**Production resin 3D printer: product brief**

**Who and why**
- Print shops and small factories make short series of polymer parts and need a machine that runs all day on a bench.
- The product is an enclosed DLP printer: a light projector cures liquid resin layer by layer.
- We plan 300 machines a year.

**Output**
- Build room of at least 170 x 95 x 330 mm. The tallest part must come out whole.
- Pixels of 0.06 mm or finer, with 385 nm resins.
- Parts true within 0.1 mm per 100 mm.
- At least 50 mm of height an hour in 0.1 mm layers.
- 1.5 litres of resin must be enough to start a job, and must fit in one filling.
- Resin held at 45 °C for thick grades.

**Loads**
- The process can pull on the part with up to 300 N.
- Parts weigh up to 3 kg, and must not drop when power fails.

**Size and place**
- At most 450 wide, 520 deep and 1250 mm high with the door shut, including everything that sticks out.
- At most 95 kg.
- Workshop air carries dust.

**Use and safety**
- A gloved operator removes part and resin without tools.
- Opening the machine stops motion, curing light and heating.
- Spilt resin must not reach drive, optics or electrics.

**Connections**
- 100 to 240 V single phase through a C14 inlet, at most 800 W.
- RJ45 network and USB-A.
- Nitrogen at up to 6 bar, in 6 mm tube.

# The design

**Which way up**

The resin charge decides the layout. If the part sinks into a vat and is cured from above, the vat must hold at least 170 x 95 x 330 mm, which is 5.3 litres. The brief allows 1.5. So I cure from below, through a window in a shallow tray, and draw the part upward. The price is that every layer sticks to the tray floor and has to be pulled off, with up to 300 N.

A pixel of 0.06 over 170 mm needs 2830 pixels, so a chip with 1920 is out. A 4K micromirror chip at 0.05 mm gives 3840 x 0.05 = 192 mm, and the field becomes 192 x 108. The lens enlarges 9.26 times and needs 384.5 mm from chip to image. A mirror could fold that path and lower the cabinet, but it adds a surface to align. Straight up, the film lies at 561 mm from the floor. Add 390 of travel and 122 of arm and knob, and the top reaches 1073 under a roof at 1094. The cabinet ends at 1122, so I leave the path straight.

**One plate carries both force and image**

Sheet skins can't hold an image to 0.1 mm. The datum is an 18 mm aluminium deck, faced on both sides, between two 12.7 mm side frames. Column, window platform and tray seat stand on it; motor and projector hang from it. The pull runs from head through column and deck back to the tray, and the skins carry none of it. Large windows in the side frames save mass.

A gantry with a rail on each side of the tray would be stiffer than one column. But the tray's handles lean out to 165 mm from the middle and the chamber walls stand at 172, so the rails would take the room for the hands. I take a single column behind the chamber: an extruded channel, 160 wide, with milled rail beds. The peel acts 173 mm in front of the lift screw, so the column bends under 52 N·m. With a part of 370, and no help at the top, that gives 52 N·m x 489 mm / (69 GPa x 1.1e6 mm⁴) = 0.34 mrad, or 0.07 mm at the head. A folded stay ties the column's top to the roof and reduces this.

**The lift**

Moving parts and job weigh roughly 8 kg, so the lift needs about 380 N. A plain trapezoidal screw of 5 mm lead at 35 per cent efficiency would hold itself, and give 1.2 N·m x 2π / 5 mm x 0.35 = 530 N at stall. That margin is thin, and its backlash grows with wear. A 16 x 5 ball screw at 90 per cent gives 1350 N from the same motor. It can run back under load, so the motor has a spring-set brake.

The strong motor sets other sizes. If it stalls on a cured chip left on the window, the quartz bends. A strip as wide as the 116 mm span sees 6 x (1350 x 116 / 4) / (116 x 19²) = 5.6 MPa; the true figure for a point load is somewhat higher, against a strength of about 50 for quartz glass. At 10 mm thick it would be 3.6 times as much, so the window is 19.

A load cell inside the arm carries the whole head, to find the film and report the release. If the stall acts in the middle of the build plate's front edge, 129 mm from the cell's middle, it brings 174 N·m, against the cell's 200. A chip under a front corner would bring 220, which is beyond that rating: a weak spot. Before release the driver's current limit must keep the push under 200 N·m / 163 mm = 1225 N, or the cell must grow.

**Letting go of each layer**

Tilting the tray would peel from one side, but needs a second driven axis under a wet vessel. Instead the floor is a 0.15 mm FEP film, 0.35 mm above the window. Vacuum lays it flat for the exposure; then slight pressure lifts it while the head rises, so the peel starts at the rim. Relief valves limit this to +0.02 and -0.5 bar. A float trap keeps resin out of the pump if the film tears.

Peel lifts the tray too: 300 N, plus 60 N from the gas gasket, plus 0.002 N/mm² x 35,200 mm² = 70 N of air. Four electromagnets hold 1000 N. Clamps would hold as well, but they put screws or levers where resin drips.

The head has a 45 degree vee that slides into the arm. Peel pulls it deeper into its seat. A knob on an M8 stud presses it down: 1.5 N·m / (0.2 x 8 mm) gives about 900 N. One turn frees it. The head leaves after 52 mm of slide, and a pin stops one put in back to front.

**Warm resin over a cold deck**

A 300 W fan heater circulates the chamber's air. The tray mustn't lose that heat to the deck. It rests on about 20,000 mm² of seat, 18.8 thick. In phenolic laminate that passes 0.25 x 0.020 / 0.0188 = 0.27 W/K; aluminium would pass several hundred times as much. The 0.35 mm of air under the film can pass 0.027 x 0.035 / 0.00035 = 2.7 W/K to window and platform; what reaches the deck has to be worked out. Foam lines the rear panel behind the heated space.

A rubber kerb makes the deck a basin. Level with the door's sill, at 32 mm, it would hold only half a litre round the seated tray, and 1.9 - 0.5 = 1.4 litres from a brimful one would run down over the screen. So it stands 52 mm high at the door, and 55 along the other walls. Gaskets and slit grommets close the deck's openings.

**How it is made at 300 a year**

Tooling has to earn its place at this volume. Apart from the extruded column and the sheet roof, the main structural pieces are milled from 6061 plate, with corner radii that a cutter can reach. Skins, liners and brackets are laser-cut sheet, flat, folded or rolled, so their holes stay clear of the bends. The two folded panels between frame members leave gaps of 1 mm for shims, because a folded size varies more than a milled one. Most flat foam and polyurethane parts are die-cut. The kerb gets a mould: its lip follows the walls all round, and no sheet does that. The tray members are anodised, since they are wiped and scraped.

I buy motor, ball screw, rails, bearing units, load cell, lens, prism, chip and its board, LED, drivers, pump, valves, heater, screen and computer.

**Order of assembly**

Base, bearers and side frames come first, then the deck with its window. The Z axis is built aside, dowelled to the deck and coupled to the motor. The loaded electrics plate, bottom cap, feet, sockets and pneumatics follow. The projector is hung on four posts, whose nuts set image size and squareness. Then come back wall, yoke, arm, liners, roof, stay, kerb, tray seat and magnets. Tray and head go in before the front with its screen, the wiring and the door. Skins, top cap and rear panel close it.

**Check against the brief**

- Size: met, 408 x 470 x 1122 over screw heads, hinges and rear filter. A stop button must keep within the 520 - 470 = 50 mm left in front of the hinges.
- Mass: about 82 kg by estimate; to be weighed.
- Build room: met, 192 x 108 x 370. The upper switch stops the lift about 2 mm short of its 390. There a 370 part hangs 18 mm above the film and just passes the tray's ledge, at 16; once off the arm it is lifted over the rim, at 38. A part of 330 clears the rim as it slides.
- Pixel: met, 0.05 mm.
- Accuracy: to be tested. The lens may distort by up to 0.1 per cent, the whole allowance, so the image must be corrected from a measured grid.
- Speed: to be tested. 50 mm an hour leaves 7.2 s a layer. I expect about 5 s for peel and refill, so exposure is tight: whether the LED cures a layer in the 2.2 s left must be calculated from the resins' dose.
- Resin: met. The tray holds 1.9 litres to the brim; 1.5 litres stands 7 mm below it, and about 4 mm with the head immersed.
- 45 °C: to be tested. My estimate is 53 °C in air of 60 °C, but only air warms the resin, so it will be slow. Should the window take too much, the platform needs its own heater.
- 300 N and 3 kg: met by drive, 380 of 1000 N at speed, and magnets, 430 of 1000. Without power the brake must hold up to 380 N x 5 mm / 2π = 0.3 N·m; its torque isn't specified yet, and must be. How the film bears 300 N is to be tested.
- No tools: met for taking out the head with its part, and the tray. Missed for the last step: the part is scraped off the build plate. The plate needs a thin steel face, latched on by hand and bent to shed the part; its latches have to be worked out, and its hold and flatness at 300 N tested.
- Opening: met at the door, whose switch acts through a safety relay on motor, brake, LED and heater. The fascia below it has no switch. On magnets, a suction cup would pull it off while the machine runs, so six M4 screws hold it; like the skins and the rear panel, it opens only with a hex key.
- Spills: sealing to be tested. If a brimful tray leaks, the basin takes 1.1 litres round it before the weir at the door runs over, and 0.9 stay in the tray below that level: 2.0 litres, against 1.9. A second spill on top of the first would run down over the screen, so the basin has to be wiped out before the next job.
- Power: met, 350 W at 24 V draws about 400 W, plus 300 W of heater: 700 of 800 W. Both take 90 to 264 V.
- Connections: met with C14, RJ45 and USB-A sockets. Nitrogen has a 6 mm push-in inlet, but the order must still ask for 6 bar or more on it and on the regulator.
- Dust: to be tested. The intake has a filter, but the shroud round the optics has narrow slots, which need foam strips.
- All-day running: to be tested, with the life of film and LED.

Weak spots: there is no separate stop button, only the screen, the door and the rear switch. One must go on the front, in the circuit of the door's switch. Its seat has to be worked out, since the fascia is only 3 mm of acrylic and the deck lies behind the band above it, and so have its leads. The rear feet stand just 210 mm apart, so the bearers have M8 threads to bolt the machine down. Loose, it can be pushed over, so four studs M8 x 120 with nuts and washers must come in the box, though the model's parts lack them so far, and the manual must have them fitted before the machine runs. With 15 mm in the bearer, 24 under it and 9 for nut and washer, they suit bench tops up to 65 mm and leave 7 for levelling. An off-centre peel rolls the head on its vee, and only the knob resists that: its 900 N must be checked against 300 N x 96 mm = 29 N·m at the field's edge. The tray magnets let go without power, so a peel cut short can lift the tray: the machine must not resume until it is reseated. A film change means 24 screws.

**Open points**

The model that follows has none of these yet, and all hold up its release:
- stop button
- steel face of the build plate
- studs, nuts and washers for the bench
- foam strips for the shroud's slots
- torque of the motor's brake
- current limit of the motor driver, or a larger load cell
- pressure rating of nitrogen inlet and regulator

design.py (build123d, millimetres) builds the pieces and their assembly, and ends with product, the parts list, where each made piece names the folder of its shop programs. Its other words: bodies: what moves as one, the first standing still; joins: how the copies of a body hold; joints: a tree, each at 0 in the pose drawn; after: joints that move first; holds_by: the pair that keeps a setting, or hand, or load; lifts_off: kept on by its weight, or free to be pulled out; loose: taken away before the rest moves; stops: copies that meet at the end of a range; couples: gears, screws, belts and cables; followers: pushed along until they touch; order: each copy with the way it comes from, and how far; show: about six seconds of the product at work; comes_out: pulls right out; bends: pressed aside as the other moves; yearly: how many are made in a year; spec: the ratings, loads, sizes and flows of such a product; drives: what moves each axis; tools: tool points with their payload; unit: two parts of one bought reducer or screw; harnesses: wires and cables with their ends, holds and runs, cut to length. Part 1 of 7:

FILE: design.py
from functools import cache
from itertools import accumulate
from math import cos, radians, sin, sqrt

from build123d import *


RIGHT, LEFT, BACK, FRONT, UP, DOWN = (1, 0, 0), (-1, 0, 0), (0, 1, 0), (0, -1, 0), (0, 0, 1), (0, 0, -1)
SIDES = (-1, 1)


def pair(x, *rows):
    """Places at -x and +x in each row."""
    return [(s * x, v) for v in rows for s in SIDES]


def four(a, b, at=(0, 0)):
    """The corners of a rectangle a x b."""
    return [(at[0] + s * a / 2, at[1] + t * b / 2) for t in SIDES for s in SIDES]


# ---------------------------------------------------------------- Threads and screw heads
PITCH = {3: 0.5, 4: 0.7, 5: 0.8, 6: 1, 8: 1.25, 10: 1.5}
CLEAR = {3: 3.4, 4: 4.5, 5: 5.5, 6: 6.6, 8: 9, 10: 11}
CAP_HEAD = {3: 5.5, 4: 7, 5: 8.5, 6: 10}
CBORE = {3: (6.2, 3.5), 4: (8, 4.5), 5: (9.5, 5.5), 6: (11, 6.5)}
NUT = {4: (7, 3.2), 8: (13, 4), 10: (16, 8.4), 12: (17, 4), 14: (17, 4), 22: (27, 4)}
CLINCH = {3: (4.2, 6.3, 1.5), 4: (5.4, 7.9, 2)}  # shank, body, height
WASHER = {3: (7, 3.2, 0.5), 4: (9, 4.3, 0.8), 10: (20, 10.5, 2)}  # outside, bore, thickness
G18, G18_PITCH, G18_DEPTH = 9.73, 0.907, 8.5
PRESS = 0.02  # a pressed pin's hole is reamed so much under
RELIEF = 2.5  # width of the groove in which a turned thread ends

# ---------------------------------------------------------------- Cabinet
WIDTH, DEPTH, HEIGHT, CORNER = 404, 420, 1100, 32
BOTTOM = 22
TOP = BOTTOM + HEIGHT
SKIN, THIN = 1.9, 1.52
CAP_LEG, SEAM = 82, 0.4
SIDE_T = 12.7
OUTER = WIDTH / 2 - SKIN
INNER = OUTER - SIDE_T
REAR = DEPTH - SKIN
FRONT_T, RIM_W, RIM_D, RIM_R = 19.05, 5.5, 8, 1.5
SKIN_Y0, SKIN_Y1 = RIM_D + SEAM, REAR - SEAM
SKIN_COLUMNS = (26, 208, 388)
CAP_SCREW = 16  # from the seam
BASE_TOP, BASE_T, TONGUE_X, TONGUE_Y = 70.7, 12.7, 163, 9
DECK_TOP, DECK_T = 530, 18
DECK_UNDER, DECK_MID = DECK_TOP - DECK_T, DECK_TOP - DECK_T / 2
FRAME_Z0, FRAME_BEVEL, ROOF_Z, ROOF_T, ROOF_W = 54, 2, 1094, 4.76, 396.5
CAP_SCREWS = [(y, CAP_LEG - CAP_SCREW) for y in SKIN_COLUMNS]
TOP_CAP_SCREWS = [(y, TOP - z) for y, z in CAP_SCREWS]
BOTTOM_CAP_SCREWS = [(y, BOTTOM + z) for y, z in CAP_SCREWS]
SKIN_SCREWS = [
    *[(y, z) for z in (BOTTOM + CAP_LEG + CAP_SCREW, DECK_MID) for y in SKIN_COLUMNS],
    *[(SKIN_COLUMNS[0], z) for z in (171, 316, 462, 997)],
    *[(y, TOP - CAP_LEG - CAP_SCREW) for y in SKIN_COLUMNS[1:]],
    *[(406, z) for z in (330, 714, 729, 921)],
]
FRAME_WINDOWS = [(50, 375, 140, 490), (50, 290, 605, 1000)]
BASE_SCREWS_Y, DECK_SCREWS_Y, ROOF_SCREWS_Y = (60, 122, 260, 360), (70, 150, 270, 345), (60, 160, 260, 360)
EDGE_X = 191.8
FASCIA_SCREWS, DOORWAY_SCREWS = pair(EDGE_X, 145, 290, 440), pair(EDGE_X, 640, 800, 960)
REAR_SCREWS = pair(INNER + SIDE_T / 2, 90, 290, 490, 660, 860, 1060)
FEET = [*pair(153, 25), *pair(105, 392)]
FOOT_D, FOOT_H = 25, 84
BEARER_L, BEARER_W, BEARER_H, BEARER_HOLES = 160, 25.4, BASE_TOP - BASE_T - BOTTOM - SKIN, pair(55, 0)
INTAKE_FILTER_W, INTAKE_FILTER_T, FILTER_PLAY, FILTER_LIP = 140, 8, 0.5, 5
FILTER_SEAL, FILTER_SEAL_W, FILTER_SEAL_T, FILTER_RIDE = 134, 4.5, 2, 1.4  # the cassette squeezes its seal by 30 per cent
FILTER_WAY = FILTER_RIDE + INTAKE_FILTER_T
FRONT_BEARERS, REAR_BEARERS = pair(85, 75), pair((INTAKE_FILTER_W + BEARER_W) / 2 + FILTER_PLAY - FILTER_LIP, 335)
BEARER_TURNS = (0, 0, -90, 90)  # the front ones lie across; the rear ones turn their lips to the intake filter
BEARER_SCREWS = [(x + u, y) for x, y in FRONT_BEARERS for u, _ in BEARER_HOLES] + [(x, y + u) for x, y in REAR_BEARERS for u, _ in BEARER_HOLES]
SHIM_T = 1  # the folded panels are so much smaller than their places in the frame
KERB_H, KERB_R, WEIR_W, WEIR_H = 55, 9, 300, 52  # below the weir's level, basin and tray together keep all that a brimful tray holds
KERB_OUTSIDE, KERB_INSIDE = [(3, 0), (2.6, 22), (0, 26), (0, KERB_H)], [(8, 0), (6, 22), (1.5, KERB_H)]  # distance from the walls, and height
CABLE_HOLES, CABLE_HOLE_D = pair(152, 322), 31.8
ROOF_LEAD, HEATER_LEAD, LEAD_HOLE_D = (-150, 312), (-134, 370), 12.7
DOOR_LEADS, STRAP_LEAD, DOOR_HOLE_D = (180, 56), (-180, 38), 9.5
GLAND_H, GLAND_GRIP, GLAND_BORE_X = 12, 8, 5  # each gland seals on its leads, and stands so high above the deck
LOOM_D, HOSE_D, CELL_CABLE_D, HEATER_CABLE_D, DOOR_LEADS_D, STRAP_D = 5.5, 6, 3.2, 5.7, 5, 3

# ---------------------------------------------------------------- Front, screen and door
POCKET_X = WIDTH / 2 - RIM_W
BAND_Z0, BAND_Z1 = 503, 534
FASCIA_D, FASCIA_T, FASCIA_GAP = 3.5, 3, 0.5
BAY_OPENING = (340, 46, 480)
FASCIA_FIXINGS = pair(179, 90, 260, 470)
SCREEN_W, SCREEN_H, SCREEN_Z = 295, 166, 381
VESA = 75
BRIDGE_SCREWS = four(356, 80)
DOOR_POCKET_D, DOOR_GAP = 15.5, 2
DOOR_FACE, DOOR_T, DOOR_PLATE = 6.5, 7.94, 12.7
DOOR_BACK = DOOR_FACE + DOOR_T
WINDOW_W, WINDOW_Z0, WINDOW_Z1, WINDOW_R, BEAD_W, BEAD_BEVEL = 332, 564, 1093, 15, 10, 4
PANE_T, PANE_LAP, DOOR_GASKET_T = 4.76, 8, 1.6
PANE_ROOM, PANE_TAPE_W, PANE_TAPE_T = 1.5, 6, 1.1  # the pane floats on foam tape, with room to grow in the chamber's heat
PANE_REBATE_D = PANE_T + PANE_TAPE_T
HINGE_X, HINGE_Y, HINGE_ZS, DOOR_ANGLE = -188.5, -9, (585.5, 1040.5), 100
FORK_W, FORK_H, FORK_NOSE, FORK_SCREW, FORK_BEVEL = 12, 34, 11, 12.6, 0.8
LEAF_W, LEAF_H, LEAF_BORE = 11, 16, 4.1
HINGE_GAP, WAVE_WASHER = 0.7, (9, 4.3, 0.5)  # a wave washer on each side of both leaves brakes the door with about 0.3 N m
PULL_X, PULL_W, PULL_H, PULL_LIP, PULL_R = 125, 80, 11, 5, 7
CATCH_X, CATCH_ZS, CATCH_H, CATCH_SCREW = 186, (585, 1027), 26, 8.5
KEEPER_X, KEEPER_W, KEEPER_T = 183.5, 14, 3.04
CATCH_NOSE, CATCH_D, CATCH_L, CATCH_NOTCH = 14, 16, 16, (24, 26)  # two hold 50 N, against the gasket's 10 and the ejector's 5
JAMB_X, REED_NOSE, REED_Z = 181, 8, 880
EJECTOR_NOSE, EJECTOR_Z, EJECTOR_L, EJECTOR_STROKE, PLUNGER_D, PLUNGER_HEAD, PLUNGER_HEAD_L = 10, 685, 40, 25, 5, 8, 12
DOOR_STUD, THIN_NUT_T, STRAP_SLOT_X, STRAP_W, STRAP_POCKET_L, STRAP_SLOT_L = (-185, 775), 2, -183, 14, 70, 115

# ---------------------------------------------------------------- Chamber
WALL_Y, WALL_FLANGE = 295, 27
WALL_SCREWS = [(WALL_Y + 15, z) for z in (575, 815, 1055)]
WALL_SLOT, WALL_TONGUE = (85, 598, 1066), (52, 1052)  # the tongue between the yoke's fingers carries the cover's upper screws
COVER_W, COVER_SCREWS = 59, pair(15, 591, 1061)
BRUSH_X, BRUSH_W, BRUSH_T = 44, 5, 4
LOW_VENTS, LOW_VENT, HIGH_VENTS, HIGH_VENT = pair(95, 630), (52, 16), pair(80, 995, 1046), (56, 18)
MESH, MESH_T, MESH_HOLE, MESH_PITCH = (61, 26), 0.76, 3.5, 4.5
GUARD_W, GUARD_SLOTS, GUARD_SLOT, GUARD_BAR = 94, 8, 4.8, 1.6
PORT_X, PORT_Z, PORT_W, PORT_H, PORT_T = 95, 698, 54, 56, 2
HOOD_D0, HOOD_D1, HOOD_Z, HOOD_L = 32, 10, -16, 36
EYE_D, EYE_H, EYE_BEVEL, EYE_MOUTH, EYE_SINK = 36, 12, 1.5, 28, 5
NOZZLE_SCREWS, SENSOR_PORT_SCREWS = pair(10, -10), pair(12, -5)
EYE_DIP, EYE_TURN, EYE_HOLE, EYE_BORE, EYE_SETBACK, THERMOMETER_L = 45, 8, 22, 12.1, 1, 22  # the thermometer looks at the resin to the right of the build plate
EYE_FLOOR = Vector(0, EYE_SINK - PORT_T - EYE_H, 0)
SIGHT = Vector(cos(radians(EYE_DIP)) * sin(radians(EYE_TURN)), -cos(radians(EYE_DIP)) * cos(radians(EYE_TURN)), -sin(radians(EYE_DIP)))
LAMP_X, LAMP_Z0, LAMP_L, LAMP_W, LAMP_D, LAMP_FLOOR = 153, 624, 414, 14, 12, 4.5
LAMP_SCREWS, LAMP_TABS, LAMP_TAB_HOLE, LAMP_OUTLET = (50, LAMP_L / 2, LAMP_L - 50), (LAMP_L + 8, LAMP_L - 6), 7, 6
TRIM_X, TRIM_W, TRIM_Z0, TRIM_TOP, TRIM_T = 145.5, 12, DECK_TOP + KERB_H + 2, 1083, 4.76
TRIM_SCREWS = [*pair(TRIM_X - TRIM_W / 2, 593, 810, 1050), (0, TRIM_TOP - TRIM_W / 2)]
STANDOFF_L = 14
LINER_X, LINER_KNEE, LINER_TOE = INNER - STANDOFF_L, 255, 11.5
LINER_SCREWS = [(y, z) for y, z in SKIN_SCREWS + TOP_CAP_SCREWS if y < WALL_Y and z > DECK_TOP] + [(y, DECK_TOP + 16) for y in SKIN_COLUMNS[:2]]
AIR_SENSOR = (0, 196)
HEATER_X, HEATER_Z, DUCT_T, DUCT_FLOOR, HEATER_STUDS = -122, 630, 13, 2.5, four(44, 52)
DUCT_OFFSET, DUCT_OUTSIDE, DUCT_CHANNEL = 9, (86, 64, 5), (81, 36, 7)  # the duct ends 4 short of the carriage's side
HEATER_Y = WALL_Y + SKIN + THIN + DUCT_T

# ---------------------------------------------------------------- Build field, window and tray (z from the film)
BUILD_Y, FILM_Z, FIELD_W, FIELD_D = 162, 561, 192, 108
FILM_T, FILM_GAP, SEAT_T = 0.15, 0.35, 18.8
# The film's clamped rim is drawn down over a lip, which stretches it by 1.2 per cent fore and aft and 0.7 across; heating to 60 C takes back 0.4
LIP, LIP_H, LIP_R, FILM_RUN, TRAY_LEAD_IN = (-4.5, -2), 2.5, 1.5, 2.9, 3
CLAMP_D, CLAMP_R, CLAMP_T, CLAMP_POCKET, CLAMP_PLAY = 198, 8, 3.04, 3.3, 0.3
SEAT_TOP = DECK_TOP + SEAT_T
LIP_TOP, LOWER_T = FILM_Z - FILM_T - SEAT_TOP, FILM_Z - LIP_H - SEAT_TOP
TRAY_W, TRAY_D, TRAY_H, TRAY_WALL, TRAY_LEDGE, TRAY_FLANGE = 270, 224, 38, 2.5, 16, 4
APERTURE_W, APERTURE_D, APERTURE_R = 240, 148, 20
GLASS_W, GLASS_D, GLASS_R, BEAM_W, BEAM_D = 216, 126, 8, 204, 116
GLASS_T, GLASS_ROOM, GLASS_BED = 19, 1, 1  # the stalled motor, pressing on a cured chip, bends the quartz to 7 MPa
PLATFORM_W, PLATFORM_D, SEAT_W, SEAT_D, LOWER_D = 262, 170, 292, 248, 245
GROOVE_W, GROOVE_D, GASKET_W, GASKET_T = 3.6, 2.4, 2.4, 3
GAS_GROOVE_D, GAS_GASKET_W, GAS_GASKET_T = 1.2, 2.6, 2
# The warm tray touches no cold metal: it stands on a seat of laminate, 0.3 above the rim of the gasket's groove and 3 above the rest of the platform
LAND_H, LAND_RIM, APRON_H = SEAT_T - 0.3, 5.5, SEAT_T - 3
GAS_SEAL, RESIN_SEAL, DECK_SEAL = 2, 3.8, 7.5  # middles of the gaskets, outside the aperture
GAS_PORT_X, GAS_HOLE, FITTING_HOLE = 116.2, 3, 17
PLATFORM_H, CHANNEL, CHANNEL_D, BEAM_R = FILM_Z - FILM_T - FILM_GAP - DECK_TOP, (-5.5, -2), 1.5, 8
MAGNET_D, MAGNET_SEAT, MAGNET_H, MAGNET_LEAD, TRAY_KEEPER_T = 32, 32.5, 22, 10, 3.2  # four hold 1000 N, against a peel of 300 and the gasket's 60
MAGNET_CORD, MAGNET_RIDE, MAGNET_THREAD = 2.5, 2, 8  # each rides on an O-ring, which seals its well and lets its screw draw it flush with the tray seat
MAGNET_WELL = MAGNET_H + MAGNET_RIDE - SEAT_T
TRAY_PIN_HOLE, TRAY_PIN_SLOT, TRAY_PIN_DEPTH, TRAY_PIN_LEAD_IN = 6.1, 9, 6.5, 1
FLOOR_FOOT, FLOOR_W, FLOOR_D = 4.5, APERTURE_W + 10, APERTURE_D + 54  # the slope round the film
FILM_SCREWS = [*four(60, 184), *four(180, 184), *pair(130, -60, 0, 60)]
TENSION_SCREWS = [(0, -106), (0, 106), *four(176, 212), *pair(130, -35, 35)]
TRAY_MAGNETS, TRAY_PINS = four(120, 208), pair(105, -106)
SEAT_SCREWS, PLATFORM_SCREWS, PLATFORM_DOWELS = four(264, 216), four(160, 140), pair(118, -40)
HANDLE_X, HANDLE_Z, HANDLE_W, HANDLE_L, HANDLE_R, HANDLE_ANGLE = 123.5, 11, 20, 70, 18, 28

# ---------------------------------------------------------------- Head and arm (y from the field's middle, z from the head's face)
LIFT, STROKE = 225, 390  # a job of 370 rises over the tray's ledge, so that the head can slide out
HEAD_Z = FILM_Z + LIFT
LANDING, OVERRUN = LIFT + FILM_T + FILM_GAP, 1.5  # down to the window, and on to the buffer
PLATE_W, PLATE_D, PLATE_R, PLATE_EDGE, RIDGE_H, PEDESTAL, BLEND_R = FIELD_W + 8, FIELD_D + 4, 4, 3.5, 11, 7, 6.35
PLATE_H, EAVES_R = RIDGE_H + PEDESTAL, 1.5
EAVES = (PLATE_W - 2 * EAVES_R, PLATE_D - 2 * EAVES_R, PLATE_R - EAVES_R)  # where the roof meets the rounded edge
NECK_W, NECK_D, NECK_R, NECK_TOP, NECK_SCREWS, NECK_SEAT = 38, 35, 6, 62.5, pair(11, 0), 56
RIDGE = (NECK_W + 2 * PEDESTAL, NECK_D + 2 * PEDESTAL, NECK_R + PEDESTAL)  # the flat into which the neck is blended
ARM_FRONT, ARM_POCKET, ARM_BACK, ARM_FLANGE, YOKE_FACE = -21, 31, 89, 90, 112
ARM_OUTSIDE = [(27.5, 49.5), (27.5, 56), (39.5, 68), (39.5, 86), (28, 97.5)]
ARM_INSIDE = [(23, 40), (23, 59.5), (34.5, 71), (34.5, 84), (26.8, 91.7)]
DOVETAIL = [(26, NECK_TOP), (33.5, 70), (33.5, 83.5), (26.3, 90.7)]
END_T, END_SCREWS, END_RECESS = 3.04, [(-26, 77), (26, 83.5), (26, 70.5)], (10, 2)
HEAD_LEAD_IN, NOSE_BEVEL = 2.5, 1
KEY_Z, KEY_L = 77, ARM_POCKET + ARM_FRONT  # a pin in the socket stops a head that is put in back to front with its plate over the field
NECK_FACE = ARM_FRONT + END_T
NECK_ROOT, NECK_ROOT_Y = (NECK_W + 3, ARM_POCKET - NECK_FACE - 0.8, NECK_R), (NECK_FACE + ARM_POCKET) / 2
ARM_R, THROAT_R, SOCKET_R, KEEL_W, KEEL_Y = 5, 10, 6.5, 2 * ARM_OUTSIDE[0][0], 53
BOSS_D, BOSS_TOP, KNOB_Z, KNOB_AF, KNOB_H = 26, 102, 109, 40, 13
KNOB_FACE, KNOB_SLOPE, KNOB_NECK_D, KNOB_NECK, KNOB_THREAD, KNOB_RECESS = 37, 0.5, 15, 5, 11.7, (22, 0.5)
FLANGE_W, FLANGE_Z0, FLANGE_Z1 = 79, 42, 112
CELL_W, CELL_H, CELL_L, CELL_FRONT, CELL_Z, CELL_THREAD = 40, 38, 60, 43, 73.5, 12  # the load cell lies along the arm, inside it
CELL_BACK, CELL_ROOM = CELL_FRONT + CELL_L, (CELL_W + 8, CELL_H + 3, SOCKET_R)
ARM_SCREWS, CELL_SCREWS, CELL_HEAD_ROOM = pair(32, 49, 104), four(26, 22, (0, CELL_Z)), 13
HEEL_H, HEEL_T, JACK_SCREWS, JACK_L = 12, 1, pair(22, 106), 20
YOKE_W, YOKE_T, FINGER_X, FINGER_T, YOKE_ROWS, YOKE_SINK = 88, 16, 36, 10, (57, 95), 10.5
CELL_LEAD_Z, CELL_LEAD_W, CELL_OUTLET = 77, 7, CELL_BACK - 2

# ---------------------------------------------------------------- Z axis (y from the screw, z from the deck)
SCREW_Y, LEAD, BED_Y = 335, 5, 25
COLUMN_W, COLUMN_H, COLUMN_BACK, COLUMN_FRONT, COLUMN_FLANGE = 160, 588, 45, -19, 12
COLUMN_SCREWS, COLUMN_DOWELS = [*pair(25, 35), *pair(62, 35), *pair(74, -7)], pair(43, 35)
PAD_H, SEAT_PAD_W, RAIL_PAD_X, SHOULDER_W, SHOULDER_H = 1.5, 62, 58, 4, 2.5
RAIL_X, RAIL_Z0, RAIL_L, RAIL_W = 48, 48, 530, 15
RAIL_HOLES = [25 + 60 * k for k in range(9)]
BLOCK_W, BLOCK_H, BLOCK_L, BLOCK_HOLES, BLOCK_NIPPLE = 34, 28, 61, four(26, 26), 22
BLOCKS = four(2 * RAIL_X, 70)
CARRIAGE_W, CARRIAGE_H, CARRIAGE_T, CARRIAGE_Z = 132, 110, 20, HEAD_Z + 88
CARRIAGE_BACK = BED_Y - BLOCK_H
CARRIAGE_FACE = CARRIAGE_BACK - CARRIAGE_T
NUT_SEAT, NUT_BORE, NUT_L, NUT_FLANGE, NUT_FLATS, NUT_GAP = 30, 28.05, 32, 10, 40, 50
NUT_DEPTH, SCREW_ROOM = NUT_L + 4, (19, 6.5)
NUT_HOLES = [(19 * cos(radians(a)), 19 * sin(radians(a))) for a in (-45, 0, 45, 135, 180, 225)]
BUFFER_T, BK_L, BF_L, BK_SHOULDER, BK_NOSE = 4, 25, 20, 32.5, (35, 43)
STOP_W, STOP_T, STOP_PLAY, TOP_BUFFER_D = 100, 15, 0.5, 12.5
STOP_FACE = BED_Y - BK_SHOULDER - STOP_T
BK_TOP = CARRIAGE_Z - LANDING - OVERRUN - CARRIAGE_H / 2 - BUFFER_T - DECK_TOP
BF_Z = CARRIAGE_Z + STROKE - LIFT + CARRIAGE_H / 2 + BUFFER_T - DECK_TOP
BK_HOLES, BF_HOLES = four(46, 13, (0, -BK_L / 2)), pair(23, BF_L / 2)
MOTOR_HOLES, MOTOR_SEAT, COUPLING_Z, HUB_SCREWS = four(47.14, 47.14), 38.15, -10, [(8.5, 5.5), (8.5, 24.5)]
HUB_KEYS, KEY_WAY, KEY_GROOVE = [(-x, COUPLING_Z + z) for x, z in HUB_SCREWS], 7.5, 7  # a key reaches both from the rear: along a groove in the deck, and through the column
ELBOW_H, GREASE_HOLE = 4.5, 16
BLOCK_GREASE = [(BED_Y - BLOCK_NIPPLE, CARRIAGE_Z - DECK_TOP + s * (BLOCKS[-1][1] + BLOCK_L / 2 + ELBOW_H)) for s in SIDES]
NUT_GREASE_Z = CARRIAGE_Z + NUT_SEAT + NUT_FLANGE / 2
STAY_W, STAY_LEG, STAY_T, STAY_SCREWS = 100, 32, 3.04, pair(30, 21)
LIMITS, LIMIT_Y = [(1, 80), (-1, BF_Z - BUFFER_T - 2)], -11  # from the lower switch the head creeps on until the load cell feels the window
LIMIT_ROOM, COLUMN_ROOM, CARRIAGE_ROOM = (45, 24), 4, 7  # in the roof: for the switch, round the column, and before the carriage
BRACKET_X, BRACKET_R, BRACKET_SCREWS = 87.5, 14.5, [(48, -5), (60, -5)]
BRACKET_LEAD_Z = HEAD_Z + CELL_LEAD_Z - CARRIAGE_Z
BRACKET_TIE_Y, HANGER_Y, HANGER_Z = -3, 22, -40  # both ties are on its side, where a hand reaches from the rear

# ---------------------------------------------------------------- Projector (z from its plate's underside)
ENGINE_Z, ENGINE_PLATE_T = 240, 12
POSTS, POST_AF, POST_END, POST_THREAD, POST_STUD = four(300, 120), 19.05, -14, 49, 14
POST_TOP = DECK_UNDER - ENGINE_Z
ENGINE_X0, ENGINE_X1, ENGINE_W, ENGINE_H, ENGINE_FLOOR = -48, 129, 72, 63.5, 7.5
ENGINE_SCREWS = [*four(82, 60), (110, -30), (110, 30)]  # all lie outside the lens mount's flange
LIGHT_Z, LIGHT_D, CONDENSER_D, CONDENSER_THREAD, RETAINER_BORE = -38, 26, 30, 32, 24
LENS_EDGE, LENS_LAND, LENS_PLAY, INTEGRATOR_T, CONDENSER_GAP, RETAINER_T = 3, 2, 0.1, 10, 11, 4
RELAY_X, RELAY_D, RELAY_H = 32, 45, 35  # the relay lens covers the prism's whole entrance, so that the field's corners get all of their light
INTEGRATOR_X, INTEGRATOR_SEAT = 91, 4  # one focal length from the relay lens's crown
CONDENSER_X = INTEGRATOR_X + INTEGRATOR_T + CONDENSER_GAP
CONDENSER_TAP, PRISM_ROOM = ENGINE_X1 - CONDENSER_X - LENS_EDGE + 0.5, (-28, INTEGRATOR_X - INTEGRATOR_SEAT, 48, 10)  # from, to, width and corner
LENS_GLASSES = [(50, 4, 80), (54, 86, 60)]  # diameter, seat and crown radius of the projection lens's two outer elements
CONDENSER_R, RELAY_R = 9, 22  # the LED stands in the focus of the one, the chip in that of the other
BARREL_D, BARREL_H, BARREL_THREAD, BARREL_STEM, BARREL_Z, FINE = 63, 100, 56, 44, 2, 1
SPANNER_HOLE = 1.5
MOUNT_D, MOUNT_T, MOUNT_NECK, MOUNT_H = 88, 6, 68, 18
MOUNT_PILOT, PILOT_PLAY, PILOT_L, PILOT_SEAT = 60, 0.03, ENGINE_PLATE_T + 4, 5  # the pilot reaches through the plate, and centres the housing on the lens
MOUNT_SCREWS = [(39, 0), (0, 39), (-39, 0), (0, -39)]
LOCK_D, LOCK_T = 68, 6
CHIP_W, CHIP_D, CHIP_T, CHIP_PAD, CHIP_SCREWS = 40, 32, 5, 0.5, four(56, 44)
CHIP_PINS, CHIP_PIN_D, CHIP_PIN_L, CHIP_PIN_SEAT, CHIP_PIN_PLAY = pair(16, 13), 2.5, 8, 5, 0.02  # they centre the chip in the housing, by its hole and slot
CHIP_STUD, CHIP_BASE, CHIP_FIN, SLEEVE_L, SLEEVE_HOLE = 3, 6, 19, 18, 4.8
CHIP_BOARD_Z = -ENGINE_H - CHIP_T
CHIP_SINK_Z, SLEEVE_Z = CHIP_BOARD_Z - CHIP_PAD - CHIP_STUD, CHIP_BOARD_Z - 1.6 - SLEEVE_L
CHIP_SPRING_D, CHIP_SPRING_WIRE, CHIP_SPRING_L = 6.5, 0.7, CHIP_SINK_Z - CHIP_BASE - SLEEVE_Z
FIN_T, FIN_PITCH = 2.5, 7.5
LED_SINK_W, LED_SINK_H, LED_SINK_TOP, LED_BASE, LED_FIN, LED_SINK_SCREWS = 80, 85, 27, 8, 48, four(60, 36)
LED_FINS, LED_FIN_T, LED_FIN_PITCH = 13, 1, 4
LED_W, LED_T, LED_TOP, LED_TAIL, LED_SCREWS, LED_SLOT = 20, 1.6, 11, -38, [(0, 7.5), (0, -20)], (22, 4)
LED_PROBE, LUG_T, LUG_L = (25, -36), 0.8, 14
PRISM_X0, PRISM_W, PRISM_H, PRISM_ANGLE, PRISM_SHIFT, CHIP_WINDOW = -24, 40, 40, 37, 8.5, (36, 20, 3.5)
DATUM_D, DATUM_L = 3, 12  # three pins place the prism; the fourth keys the integrator, whose patch of light must lie square on the chip
DATUMS = [*pair(14, -(PRISM_W + DATUM_D) / 2), (PRISM_X0 - DATUM_D / 2, 0), (INTEGRATOR_X + INTEGRATOR_T / 2, 0)]
SHROUD_W, SHROUD_D, SHROUD_H, SHROUD_T, SHROUD_SCREWS = 212, 124, 184, 0.91, pair(50, -71)
COLLAR_D, COLLAR_T = 84, 6

# ---------------------------------------------------------------- Air, cooling and electrics
VENT_W, VENT_PITCH = 5, 8
INTAKE, INTAKE_HOLES = (120, BUILD_Y), 105
INTAKE_FILTER = (0, DEPTH - INTAKE_FILTER_W / 2)
FAN_T, FAN_HOLES, BAY_FANS, FUME_FAN = 25, 82.5, pair(110, 445), (0, 950)
FILTER_W, FILTER_T, FILTER_SCREWS = 150, 28, four(176, 110)
LINING, LINING_T, LINING_HOLE, LINING_NOTCH = (366, DECK_TOP + 5, ROOF_Z - 8), 6, 96, (120, 44)  # width, from and to; room for the fan and for the earth strap
PUMP, PUMP_HOLES, PUMP_FOOT, BOBBIN_D, BOBBIN_H = (-125, 105), four(62, 80), 4, 12, 10
PUMP_Z = BASE_TOP + BOBBIN_H
TRAP, TRAP_D, TRAP_L, TRAP_AXIS, TRAP_LUG, TRAP_SCREWS = (60, 165), 40, 60, 22, 3, pair(27, 0)
TRAP_WALL, TRAP_BOWL, FLOAT_D = 2, 44, 14
TRAP_INLET, TRAP_OUTLET = (13, -TRAP_AXIS, TRAP_L / 2 + 10), (-TRAP_D / 2 - 8, -TRAP_AXIS, TRAP_L / 2 - 7)  # both are in its head, above the bowl
MANIFOLD, MANIFOLD_W, MANIFOLD_L, MANIFOLD_H, PORT_LEVEL = (-95, 226), 44, 92, 25.4, 11
VALVES_Y, VALVE_PORT, VALVE_SCREW, GALLERY_X, MANIFOLD_SCREWS = (-26, 0, 26), 4, 12, 8.5, [(-10, -40), (10, 40)]
BLEED, VACUUM_RELIEF, BLEED_D = (GALLERY_X, -39), (GALLERY_X, -13), 0.4  # at 0.5 bar of vacuum the bleed admits 1.2 l/min, and the pump draws 3
PANEL_Y, PANEL_W, PANEL_FLANGE = 298, 366, 26
PANEL_SCREWS = [(x, PANEL_Y - 17) for x in (-160, 0, 160)]
LOW_HOLE, MIDDLE_HOLE, HIGH_HOLES, PANEL_HOLE_D = (-10, 112), (-10, 165), pair(162, 445), 31.8
PANEL_HOLES = [LOW_HOLE, MIDDLE_HOLE, *HIGH_HOLES]
SUPPLY, SUPPLY_SIZE, SUPPLY_HOLES = (-70, 289), (220, 62, 31), four(190, 40)
COMPUTER, COMPUTER_SIZE, BOARD = (128, 283), (100, 90, 45), (98, 140)
DRIVERS, DRIVER_HOLES = pair(78, 443), [(0, -56), (0, 56)]
DUCT_W, DUCT_D, DUCT_WALL, DUCTS_Z, DUCT_L, DUCT_HOLES = 25, 40, 1.5, (222, 360), 350, (-150, 0, 150)
RISER, RISER_L, RISER_HOLES = (57, sum(DUCTS_Z) / 2), DUCTS_Z[1] - DUCTS_Z[0] - DUCT_W - 5, (-35, 35)
SLOT_W, SLOT_PITCH = 7.5, 12.5
DUCT_GAPS = [[(-1, -13, -12), (-1, -11, -9), (-1, -7, -3), (1, 0, 1), (1, 3, 6), (-1, 3, 5)], [(1, -11, -9), (-1, 3, 6), (1, 9, 11)]]  # wall, first and last slot
DIN_RAIL, DIN_L, DIN_HOLES = (-105, 140), 152, (-71, 71)
MODULE_W, TERMINAL_W, TERMINAL_H, TERMINAL_D, BREAKER_W, RAIL_START = 22.5, 6.2, 56, 44, 36, -176.4
RAIL_UNITS = {  # from left to right, with their widths
    "End clamp-1": TERMINAL_W, "Earth terminal-1": TERMINAL_W, "Neutral terminal-1": TERMINAL_W, "End clamp-2": TERMINAL_W, "Breaker-1": BREAKER_W,
    "Heater relay-1": MODULE_W, "Safety relay-1": MODULE_W, "Terminal-1": TERMINAL_W, "Terminal-2": TERMINAL_W,
    "Control fuse-1": TERMINAL_W, "Fuse terminal-1": TERMINAL_W, "Fuse terminal-2": TERMINAL_W, "End clamp-3": TERMINAL_W,
}
ON_RAIL = {name: Pos(RAIL_START + right - width / 2, PANEL_Y, DIN_RAIL[1]) for (name, width), right in zip(RAIL_UNITS.items(), accumulate(RAIL_UNITS.values()))}
DRIVER_SCREWS = [(x + u, z + v) for x, z in DRIVERS for u, v in DRIVER_HOLES]
DUCT_SCREWS = [(x, z) for z in DUCTS_Z for x in DUCT_HOLES] + [(RISER[0], RISER[1] + z) for z in RISER_HOLES]
DIN_SCREWS = [(DIN_RAIL[0] + x, DIN_RAIL[1]) for x in DIN_HOLES]
PANEL_NUTS = DRIVER_SCREWS + DUCT_SCREWS + DIN_SCREWS
SOCKETS_W, SOCKETS_H, SOCKETS_LIP, SOCKETS_SCREWS = 180, 97, 12, pair(82, REAR - 15)
LIP_SCREWS = pair(70, BASE_TOP + SOCKETS_H + 3)  # the rear panel takes the push of the plugs
INLET, INLET_SCREWS, INLET_D = (-55, 120), pair(20, 0), 40
GAS_INLET, REGULATOR, USB, NETWORK = (-15, 94), (-10, 141), (58, 100), (40, 141)
SOCKET_DEPTH, REGULATOR_DEPTH, FITTING_L, SENSOR_L = 26, 30, 18, 32
BASE_EARTHS, LOCK_WASHER_T, RING_T = [(-140, 385), (-156, 390)], 0.5, 0.8  # the inlet's earth has the first screw to itself
FRAME_EARTHS = {  # side, y and z of the screw for each coated panel's strap
    "Side skin-1": (-1, 255, 120), "Side skin-2": (1, 90, 120), "Back wall-1": (-1, 350, 740), "Rear panel-1": (-1, 395, 700), "Door frame-1": (-1, STRAP_LEAD[1], 475),
}
TAB_W, TAB_T, TAB_RISE, TAB_L, TAB_FOOT = 6.3, 0.8, 5, 10, 12
BONDS = {  # the place of each panel's tab, the way that it faces and the way of its blade
    "Side skin-1": ((-OUTER, 170, 230), RIGHT, BACK),
    "Side skin-2": ((OUTER, 175, 230), LEFT, FRONT),
    "Back wall-1": ((-120, WALL_Y + SKIN, 850), BACK, DOWN),
    "Rear panel-1": ((-90, REAR, 790), FRONT, LEFT),
}

# ---------------------------------------------------------------- Sockets and terminals, in each unit's own frame
MOUTHS = {  # width, height, depth
    "HDMI": (14, 4.6, 9), "USB-A": (12.5, 5.2, 12), "USB-B": (8.5, 7.8, 9), "RJ45": (11.9, 7, 13), "JST XH 2": (6, 4.2, 5),
    **{f"pluggable 5.08 {n}": (5.08 * n, 7, 8) for n in (2, 3, 4)},
    **{f"pluggable 3.81 {n}": (3.81 * n, 5.5, 6) for n in (2, 4, 5, 6)},
}


def socket(by, at, out, row=RIGHT):
    return {"by": by, "at": at, "out": out, "row": row}


def clamps(out, by="ferrule", **pins):
    """Terminals for single wires."""
    return {**socket(by, sum(map(Vector, pins.values()), Vector()) / len(pins), out), "pins": pins}


PORTS = {
    "Mains inlet": {"tabs": clamps(FRONT, "spade 4.8", L=(0, -INLET_D, 14), N=(0, -INLET_D, 0), PE=(0, -INLET_D, -14))},
    "Breaker": {"line": clamps(DOWN, L=(-9, 40, -42.5), N=(9, 40, -42.5)), "load": clamps(UP, L=(-9, 22, 42.5), N=(9, 22, 42.5))},
    "Heater relay": {"line": clamps(UP, L=(-6, 22, 40)), "load": clamps(DOWN, T=(0, 40, -40)), "coil": clamps(UP, A1=(6, 16, 40), A2=(6, 26, 40))},
    "Safety relay": {"top": clamps(UP, **{
        name: (5 * k - 7.5, y, 45) for y, tier in ((14, "A1 T13 T23 T41"), (23, "S11 S12 S21 S22"), (32, "A2 T14 T24 T42")) for k, name in enumerate(tier.split())
    })},
    "Terminal": {"top": clamps(UP, **{name: (0, 13 + 7 * k, 28) for k, name in enumerate("ABCD")}), "foot": clamps(DOWN, E=(0, 27, -28), F=(0, 34, -28))},
    "Fuse terminal": {"top": clamps(UP, IN=(0, 17, 28), OUT=(0, 27, 28))},
    "Power supply": {
        "in": clamps(DOWN, **{name: (9 * k - 90, 20, -31) for k, name in enumerate(("L", "N", "PE"))}),
        "out": clamps(DOWN, **{name: (7 * k + 55, 20, -31) for k, name in enumerate(("M1", "M2", "M3", "P1", "P2", "P3"))}),
    },
    "Computer": {
        "power": socket("pluggable 5.08 2", (-28, 24, 45), UP), "screen": socket("HDMI", (34, 45, 30), BACK), "touch": socket("USB-A", (8, 45, 30), BACK),
        "projector": socket("HDMI", (-30, 45, 10), BACK), "network": socket("RJ45", (-30, 45, -28), BACK),
        "panel": socket("USB-A", (2, 45, -28), BACK), "board": socket("USB-A", (32, 45, -28), BACK),
    },
    "Motor driver": {
        "power": socket("pluggable 5.08 2", (-37.5, 18, -15), LEFT, UP), "signals": socket("pluggable 3.81 5", (-37.5, 18, 20), LEFT, UP),
        "phases": socket("pluggable 5.08 4", (12, 33, 20), BACK, UP), "encoder": socket("pluggable 3.81 6", (12, 33, -30), BACK, UP),
    },
    "LED driver": {"power": socket("pluggable 5.08 4", (37.5, 18, -15), RIGHT, UP), "gate": socket("pluggable 3.81 4", (37.5, 18, 20), RIGHT, UP)},
    "Touchscreen": {
        name: socket(by, (x, FRONT_T - FASCIA_D, z), BACK) for name, by, x, z in (("video", "HDMI", 122, 12), ("touch", "USB-B", 122, -12), ("power", "pluggable 3.81 2", 146, 12))
    },
    "Chip board": {"video": socket("HDMI", (-57, 35, 3), BACK), "power": socket("JST XH 2", (-60, 15, -8.6), DOWN)},
    "Heater": {"plug": socket("pluggable 5.08 3", (0, 55, -29), DOWN)},
    "Lamp": {"tabs": clamps(BACK, "spade 2.8", **{name: (0, LAMP_OUTLET, z) for name, z in zip("AK", LAMP_TABS)})},
    "Valve": {"coil": socket("JST XH 2", (8, 0, 34), RIGHT, BACK)},
    "Exhaust fan": {"plug": socket("JST XH 2", (-27, -46, 18), FRONT)},
}
PUMP_PORTS = [(10, 8, 65), (-10, 8, 65)]  # outlet, inlet
REGULATOR_PORTS = pair(5, 0)  # in, out

# ---------------------------------------------------------------- Cable tie mounts
MOUNT_PAD, MOUNT_RISE, RUN_X = 19, 4.5, 168
TIE_MOUNTS = {  # the copy that it sticks on, its place, the way that it faces, and the way that the cable runs
    "mains": ("Base plate-1", (-92, 362, BASE_TOP), UP, LEFT),
    **{f"heater {k}": ("Side frame left-1", (-INNER, 390, z), RIGHT, UP) for k, z in enumerate((130, 270, 410), 1)},
    **{f"cell {k}": ("Side frame right-1", (INNER, y, z), LEFT, UP) for k, (y, z) in enumerate(((390, 270), (390, 410), (335, 620), (335, 780)), 1)},
    **{f"{side} driver": ("Electrics plate-1", (s * 137, PANEL_Y, 398), BACK, UP) for side, s in zip(("left", "right"), SIDES)},
    **{f"{side} {k}": ("Back wall-1", (s * RUN_X, WALL_Y + SKIN, z), BACK, UP) for side, s in zip(("left", "right"), SIDES) for k, z in enumerate((586, 720, 860, 970), 1)},
    "left 5": ("Back wall-1", (-RUN_X, WALL_Y + SKIN, 1060), BACK, UP),
    "loop": ("Side frame right-1", (INNER, 390, 800), LEFT, UP),
    "roof": ("Roof plate-1", (-75, 255, ROOF_Z + ROOF_T), UP, RIGHT),
    **{name: ("Shroud half-1", ((SHROUD_W + SHROUD_T) / 2, 140, z), RIGHT, FRONT) for name, z in (("video", 400), ("touch", 372))},
    "front": ("Electrics plate-1", (130, PANEL_Y - SKIN, 470), FRONT, UP),
    **{f"down {k}": ("Electrics plate-1", (165, PANEL_Y - SKIN, z), FRONT, DOWN) for k, z in enumerate((385, 268), 1)},
    "engine": ("Engine housing-1", (85, BUILD_Y + ENGINE_W / 2, ENGINE_Z - ENGINE_H + 12), BACK, DOWN),
    **{name: ("Deck-1", (x, y, DECK_UNDER), DOWN, way) for name, x, y, way in (
        ("deck 1", 152, 245, FRONT), ("deck 2", 174, 185, FRONT), ("deck 3", 174, 125, FRONT), ("deck 4", 150, 75, LEFT), ("deck 5", 40, 70, LEFT), ("deck 6", 40, 254, LEFT),
    )},
    **{f"door {k}": ("Liner right-1", (LINER_X, 66, z), RIGHT, UP) for k, z in enumerate((635, 775, 915), 1)},
    "strap": ("Side frame left-1", (-INNER, STRAP_LEAD[1], 615), RIGHT, UP),
    "valves": ("Electrics plate-1", (-55, PANEL_Y - SKIN, 158), FRONT, LEFT),
    "base": ("Base plate-1", (-55, 160, BASE_TOP), UP, FRONT),
    "window hose": ("Electrics plate-1", (78, PANEL_Y - SKIN, 340), FRONT, UP),
    **{f"purge hose {k}": ("Electrics plate-1", (-165, PANEL_Y - SKIN, z), FRONT, UP) for k, z in enumerate((200, 340), 1)},
}

# ---------------------------------------------------------------- Control board
BOARD_W, BOARD_H, BOARD_T, BOARD_R, BOARD_LIFT = 160, 100, 1.6, 3, 10
BOARD_HOLES = [(x, y) for y in (-45, 45) for x in (-75, 0, 75)]
FUSED = "+24VF"
BOARD_PLUGS = {  # place from the board's middle, to the right and up, and the net of each pin
    "J1": ((-62, 37), ["+24V", "GND"]),
    "J2": ((60, -28), ["VBUS", "USB-", "USB+", "GND", "GND"]),
    "J3": ((-39, 37), ["STEP", "DIR", "ENABLE", "ALARM", "BRAKE", "HEAT", "SAFE", "GND", "LIGHT", "GND", None, FUSED, FUSED, FUSED]),
    "J4": ((-70, -18), ["PUMP", "INFLATE", "VACUUM", "PURGE", "INTAKE", "GND", "PRESSURE", "GND", *[FUSED] * 6, "+5V", None]),
    "J5": ((33, 37), [*["TRAY"] * 4, "CATCH", "CATCH", *[FUSED] * 6]),
    "J6": ((-15, 37), ["LAMPS", "TOP", "GND", "AIR", FUSED, FUSED, None, "GND"]),
    "J7": ((58, 37), ["LAMPS", "HOME", "RESIN", "GND", "GND", FUSED, FUSED, FUSED, "GND", FUSED]),
    "J8": ((72, 14), ["+5V", "FORCE+", "FORCE-", "GND", "GND"]),
    "J9": ((12.5, 37), ["BAY", "BAY", "FUME", FUSED, FUSED, FUSED]),
}


# ================================================================ Features
def block(x0, x1, y0, y1, z0, z1, mode=Mode.ADD):
    with Locations(((x0 + x1) / 2, (y0 + y1) / 2, (z0 + z1) / 2)):
        Box(abs(x1 - x0), abs(y1 - y0), abs(z1 - z0), mode=mode)


def facing(points, way):
    return Locations(*[Plane(p, z_dir=way) for p in points])


def rod(points, way, d, length, mode=Mode.ADD):
    with facing(points, way):
        Cylinder(d / 2, length, align=(Align.CENTER, Align.CENTER, Align.MIN), mode=mode)


def cone(points, way, d0, d1, length, mode=Mode.ADD):
    with facing(points, way):
        Cone(d0 / 2, d1 / 2, length, align=(Align.CENTER, Align.CENTER, Align.MIN), mode=mode)


def drill(points, way, d, depth):
    rod(points, way, d, depth, Mode.SUBTRACT)


def tap(points, way, d, depth):
    """A blind thread; the drill goes three pitches deeper."""
    drill(points, way, d, depth)
    drill(points, way, d - PITCH[d], depth + 3 * PITCH[d])


def gas_port(points, way, depth):
    """G1/8."""
    drill(points, way, G18, depth)
    drill(points, way, 8.8, depth + 2.5)


def counterbore(points, way, d, depth, head=None):
    drill(points, way, CLEAR[d], depth)
    drill(points, way, CBORE[d][0], head or CBORE[d][1])


def countersink(points, way, d, depth):
    drill(points, way, CLEAR[d], depth)
    cone(points, way, 2.24 * d, d, 0.62 * d, Mode.SUBTRACT)


def cut_ports(unit):
    """The mouths of a bought unit's sockets and terminals."""
    for port in PORTS[unit].values():
        if port["by"] == "ferrule":
            drill(port["pins"].values(), -Vector(port["out"]), 3.5, 6)
        elif port["by"] in MOUTHS:
            with Locations(Plane(port["at"], port["row"], port["out"])):
                Box(*MOUTHS[port["by"]], align=(Align.CENTER, Align.CENTER, Align.MAX), mode=Mode.SUBTRACT)


def on_x(x, places):
    return [(x, y, z) for y, z in places]


def on_y(y, places):
    return [(x, y, z) for x, z in places]


def on_z(z, places):
    return [(x, y, z) for x, y in places]


def about(centre, places):
    return [(centre[0] + u, centre[1] + v) for u, v in places]


def front(y):
    """The sketch plane at y, with the axes x and z."""
    return Plane.XZ.offset(-y)


def both_halves(half):
    return [*half, *[(-x, z) for x, z in reversed(half)]]


def panel(width, z0, z1, low_r, high_r=None):
    """An upright rectangle with round corners, drawn in the open sketch."""
    with Locations((0, (z0 + z1) / 2)):
        shape = Rectangle(width, z1 - z0)
    corners = shape.vertices().group_by(Axis.Y)
    fillet(corners[0], low_r)
    fillet(vertices().group_by(Axis.Y)[-1], high_r or low_r)


def round_aperture(by, mode=Mode.ADD):
    """The tray's aperture, wider all round."""
    RectangleRounded(APERTURE_W + 2 * by, APERTURE_D + 2 * by, APERTURE_R + by, mode=mode)


def round_window(by, mode=Mode.ADD):
    """The door's window, wider all round."""
    with Locations((0, (WINDOW_Z0 + WINDOW_Z1) / 2)):
        RectangleRounded(WINDOW_W + 2 * by, WINDOW_Z1 - WINDOW_Z0 + 2 * by, WINDOW_R + by, mode=mode)


def folded(points, thickness, radius):
    """The section of a bent sheet: points on its middle line, and the inside radius."""
    with BuildLine() as middle:
        FilletPolyline(*points, radius=radius + thickness / 2)
    with BuildSketch() as section:
        rims = [middle.wire().offset_2d(thickness / 2, side=s, closed=False) for s in (Side.LEFT, Side.RIGHT)]
        ends = [sorted((r @ 0, r @ 1), key=lambda p: (p - Vector(points[0])).length) for r in rims]
        make_face([*rims[0].edges(), *rims[1].edges(), *[Edge.make_line(a, b) for a, b in zip(*ends)]])
    return section.sketch.face()


def grille(d):
    """The offset and length of each vent slot within a circle."""
    rows = int((d / 2 - VENT_W) / VENT_PITCH)
    return [(k * VENT_PITCH, round(sqrt(d * d - (2 * k * VENT_PITCH) ** 2))) for k in range(-rows, rows + 1)]

# ================================================================ Frame
def side_frame(side):
    """The inner face is x = 0."""
    with BuildPart() as frame:
        block(0, SIDE_T, FRONT_T, REAR, FRAME_Z0, ROOF_Z)
        chamfer(frame.edges().filter_by(Axis.Y).group_by(Axis.Z)[-1].sort_by(Axis.X)[-1], FRAME_BEVEL)
        with BuildSketch(Plane.YZ):
            for y0, y1, z0, z1 in FRAME_WINDOWS:
                with Locations(((y0 + y1) / 2, (z0 + z1) / 2)):
                    RectangleRounded(y1 - y0, z1 - z0, 20)
            if side > 0:  # room for the catch magnets
                with Locations(*[(FRONT_T, z) for z in CATCH_ZS]):
                    RectangleRounded(2 * CATCH_NOTCH[0], CATCH_NOTCH[1], 7)
        extrude(amount=SIDE_T, mode=Mode.SUBTRACT)
        drill(on_x(0, {*SKIN_SCREWS, *TOP_CAP_SCREWS, *BOTTOM_CAP_SCREWS, *LINER_SCREWS, *WALL_SCREWS}), RIGHT, 4, SIDE_T)
        drill([(0, y, z) for s, y, z in FRAME_EARTHS.values() if s == side], RIGHT, 4, SIDE_T)
        counterbore([(SIDE_T, y, BASE_TOP - BASE_T / 2) for y in BASE_SCREWS_Y], LEFT, 5, SIDE_T)
        counterbore([(SIDE_T, y, DECK_MID) for y in DECK_SCREWS_Y], LEFT, 6, SIDE_T)
        tap([(x - INNER, FRONT_T, z) for x, z in FASCIA_SCREWS + DOORWAY_SCREWS if x > 0], BACK, 4, 11)
        tap([(x - INNER, REAR, z) for x, z in REAR_SCREWS if x > 0], FRONT, 4, 10)
        tap([(EDGE_X - INNER, y, ROOF_Z) for y in ROOF_SCREWS_Y], DOWN, 4, 9)
        if side < 0:
            mirror(about=Plane.YZ, mode=Mode.REPLACE)
    return frame.part


def make_side_frame_right():
    return side_frame(1)


def make_side_frame_left():
    return side_frame(-1)


def make_base_plate():
    with BuildPart() as base:
        with BuildSketch():  # the tongue carries the front feet into the surround's opening
            Polygon(*both_halves([(TONGUE_X, TONGUE_Y), (TONGUE_X, FRONT_T), (INNER, FRONT_T), (INNER, REAR)]))
            fillet(vertices().filter_by(lambda v: abs(v.X) < INNER and v.Y > TONGUE_Y + 1), 6.5)
        extrude(amount=BASE_T, dir=DOWN)
        for s in SIDES:
            tap([(s * INNER, y, -BASE_T / 2) for y in BASE_SCREWS_Y], (-s, 0, 0), 5, 14)
        drill(on_z(0, FEET), DOWN, 10, BASE_T)
        drill(on_z(0, BEARER_SCREWS), DOWN, 5, BASE_T)
        drill(on_z(0, [INTAKE]), DOWN, 114, BASE_T)
        fixings = [*four(INTAKE_HOLES, INTAKE_HOLES, INTAKE), *about(PUMP, PUMP_HOLES), *about(MANIFOLD, MANIFOLD_SCREWS)]
        drill(on_z(0, [*fixings, *PANEL_SCREWS, *SOCKETS_SCREWS, *BASE_EARTHS]), DOWN, 4, BASE_T)
    return base.part


def make_bearer():
    """Fills the gap between bottom cap and base plate, so that a truck or jack lifts the frame. Its M8 thread bolts the machine to its bench."""
    with BuildPart() as bearer:
        block(-BEARER_L / 2, BEARER_L / 2, -BEARER_W / 2, BEARER_W / 2, 0, BEARER_H)
        block(-BEARER_L / 2, BEARER_L / 2, BEARER_W / 2 - FILTER_LIP, BEARER_W / 2, 0, FILTER_WAY, Mode.SUBTRACT)  # holds the intake filter down
        counterbore(on_z(0, BEARER_HOLES), UP, 5, BEARER_H)
        tap([(0, 0, 0)], UP, 8, 20)
    return bearer.part


def make_deck():
    """The datum of column, window and projector; both sides are faced."""
    field, axis = (0, BUILD_Y), (0, SCREW_Y)
    with BuildPart() as deck:
        block(-INNER, INNER, FRONT_T, REAR, -DECK_T, 0)
        with BuildSketch():
            with Locations(field):
                RectangleRounded(BEAM_W, BEAM_D, BEAM_R)
        extrude(amount=-DECK_T, mode=Mode.SUBTRACT)
        for s in SIDES:
            tap([(s * INNER, y, -DECK_T / 2) for y in DECK_SCREWS_Y], (-s, 0, 0), 6, 16)
        counterbore(on_z(-DECK_T, about(field, PLATFORM_SCREWS)), UP, 5, DECK_T)
        drill(on_z(0, about(field, PLATFORM_DOWELS) + about(axis, COLUMN_DOWELS)), DOWN, 6 - PRESS, 8)
        tap(on_z(0, about(field, SEAT_SCREWS)), DOWN, 5, 13)
        drill([(GAS_PORT_X, BUILD_Y, 0)], DOWN, FITTING_HOLE, DECK_T)
        drill(on_z(0, about(field, TRAY_MAGNETS)), DOWN, MAGNET_SEAT, MAGNET_WELL)
        counterbore(on_z(-DECK_T, about(field, TRAY_MAGNETS)), UP, 4, DECK_T)
        drill(on_z(0, about(field, [(x + MAGNET_LEAD, y) for x, y in TRAY_MAGNETS])), DOWN, 6.5, DECK_T)  # for the leads, inside the O-rings
        drill(on_z(0, about(field, POSTS)), DOWN, 8, DECK_T)
        counterbore(on_z(-DECK_T, about(axis, COLUMN_SCREWS)), UP, 6, DECK_T)
        drill(on_z(0, [axis]), DOWN, MOTOR_SEAT, DECK_T)  # NEMA 23 spigot
        key_x = HUB_KEYS[0][0]
        block(key_x - KEY_WAY / 2, key_x + KEY_WAY / 2, SCREW_Y, REAR, -KEY_GROOVE, 0, Mode.SUBTRACT)
        tap(on_z(-DECK_T, about(axis, MOTOR_HOLES) + PANEL_SCREWS), UP, 4, 12)
        tap(on_z(-DECK_T, about(field, [(x, s * y) for s in SIDES for x, y in SHROUD_SCREWS])), UP, 4, 9)
        drill(on_z(0, CABLE_HOLES), DOWN, CABLE_HOLE_D, DECK_T)
        drill(on_z(0, [DOOR_LEADS, STRAP_LEAD]), DOWN, DOOR_HOLE_D, DECK_T)
        drill(on_z(0, [HEATER_LEAD]), DOWN, LEAD_HOLE_D, DECK_T)  # mains stays apart from the other leads
    return deck.part
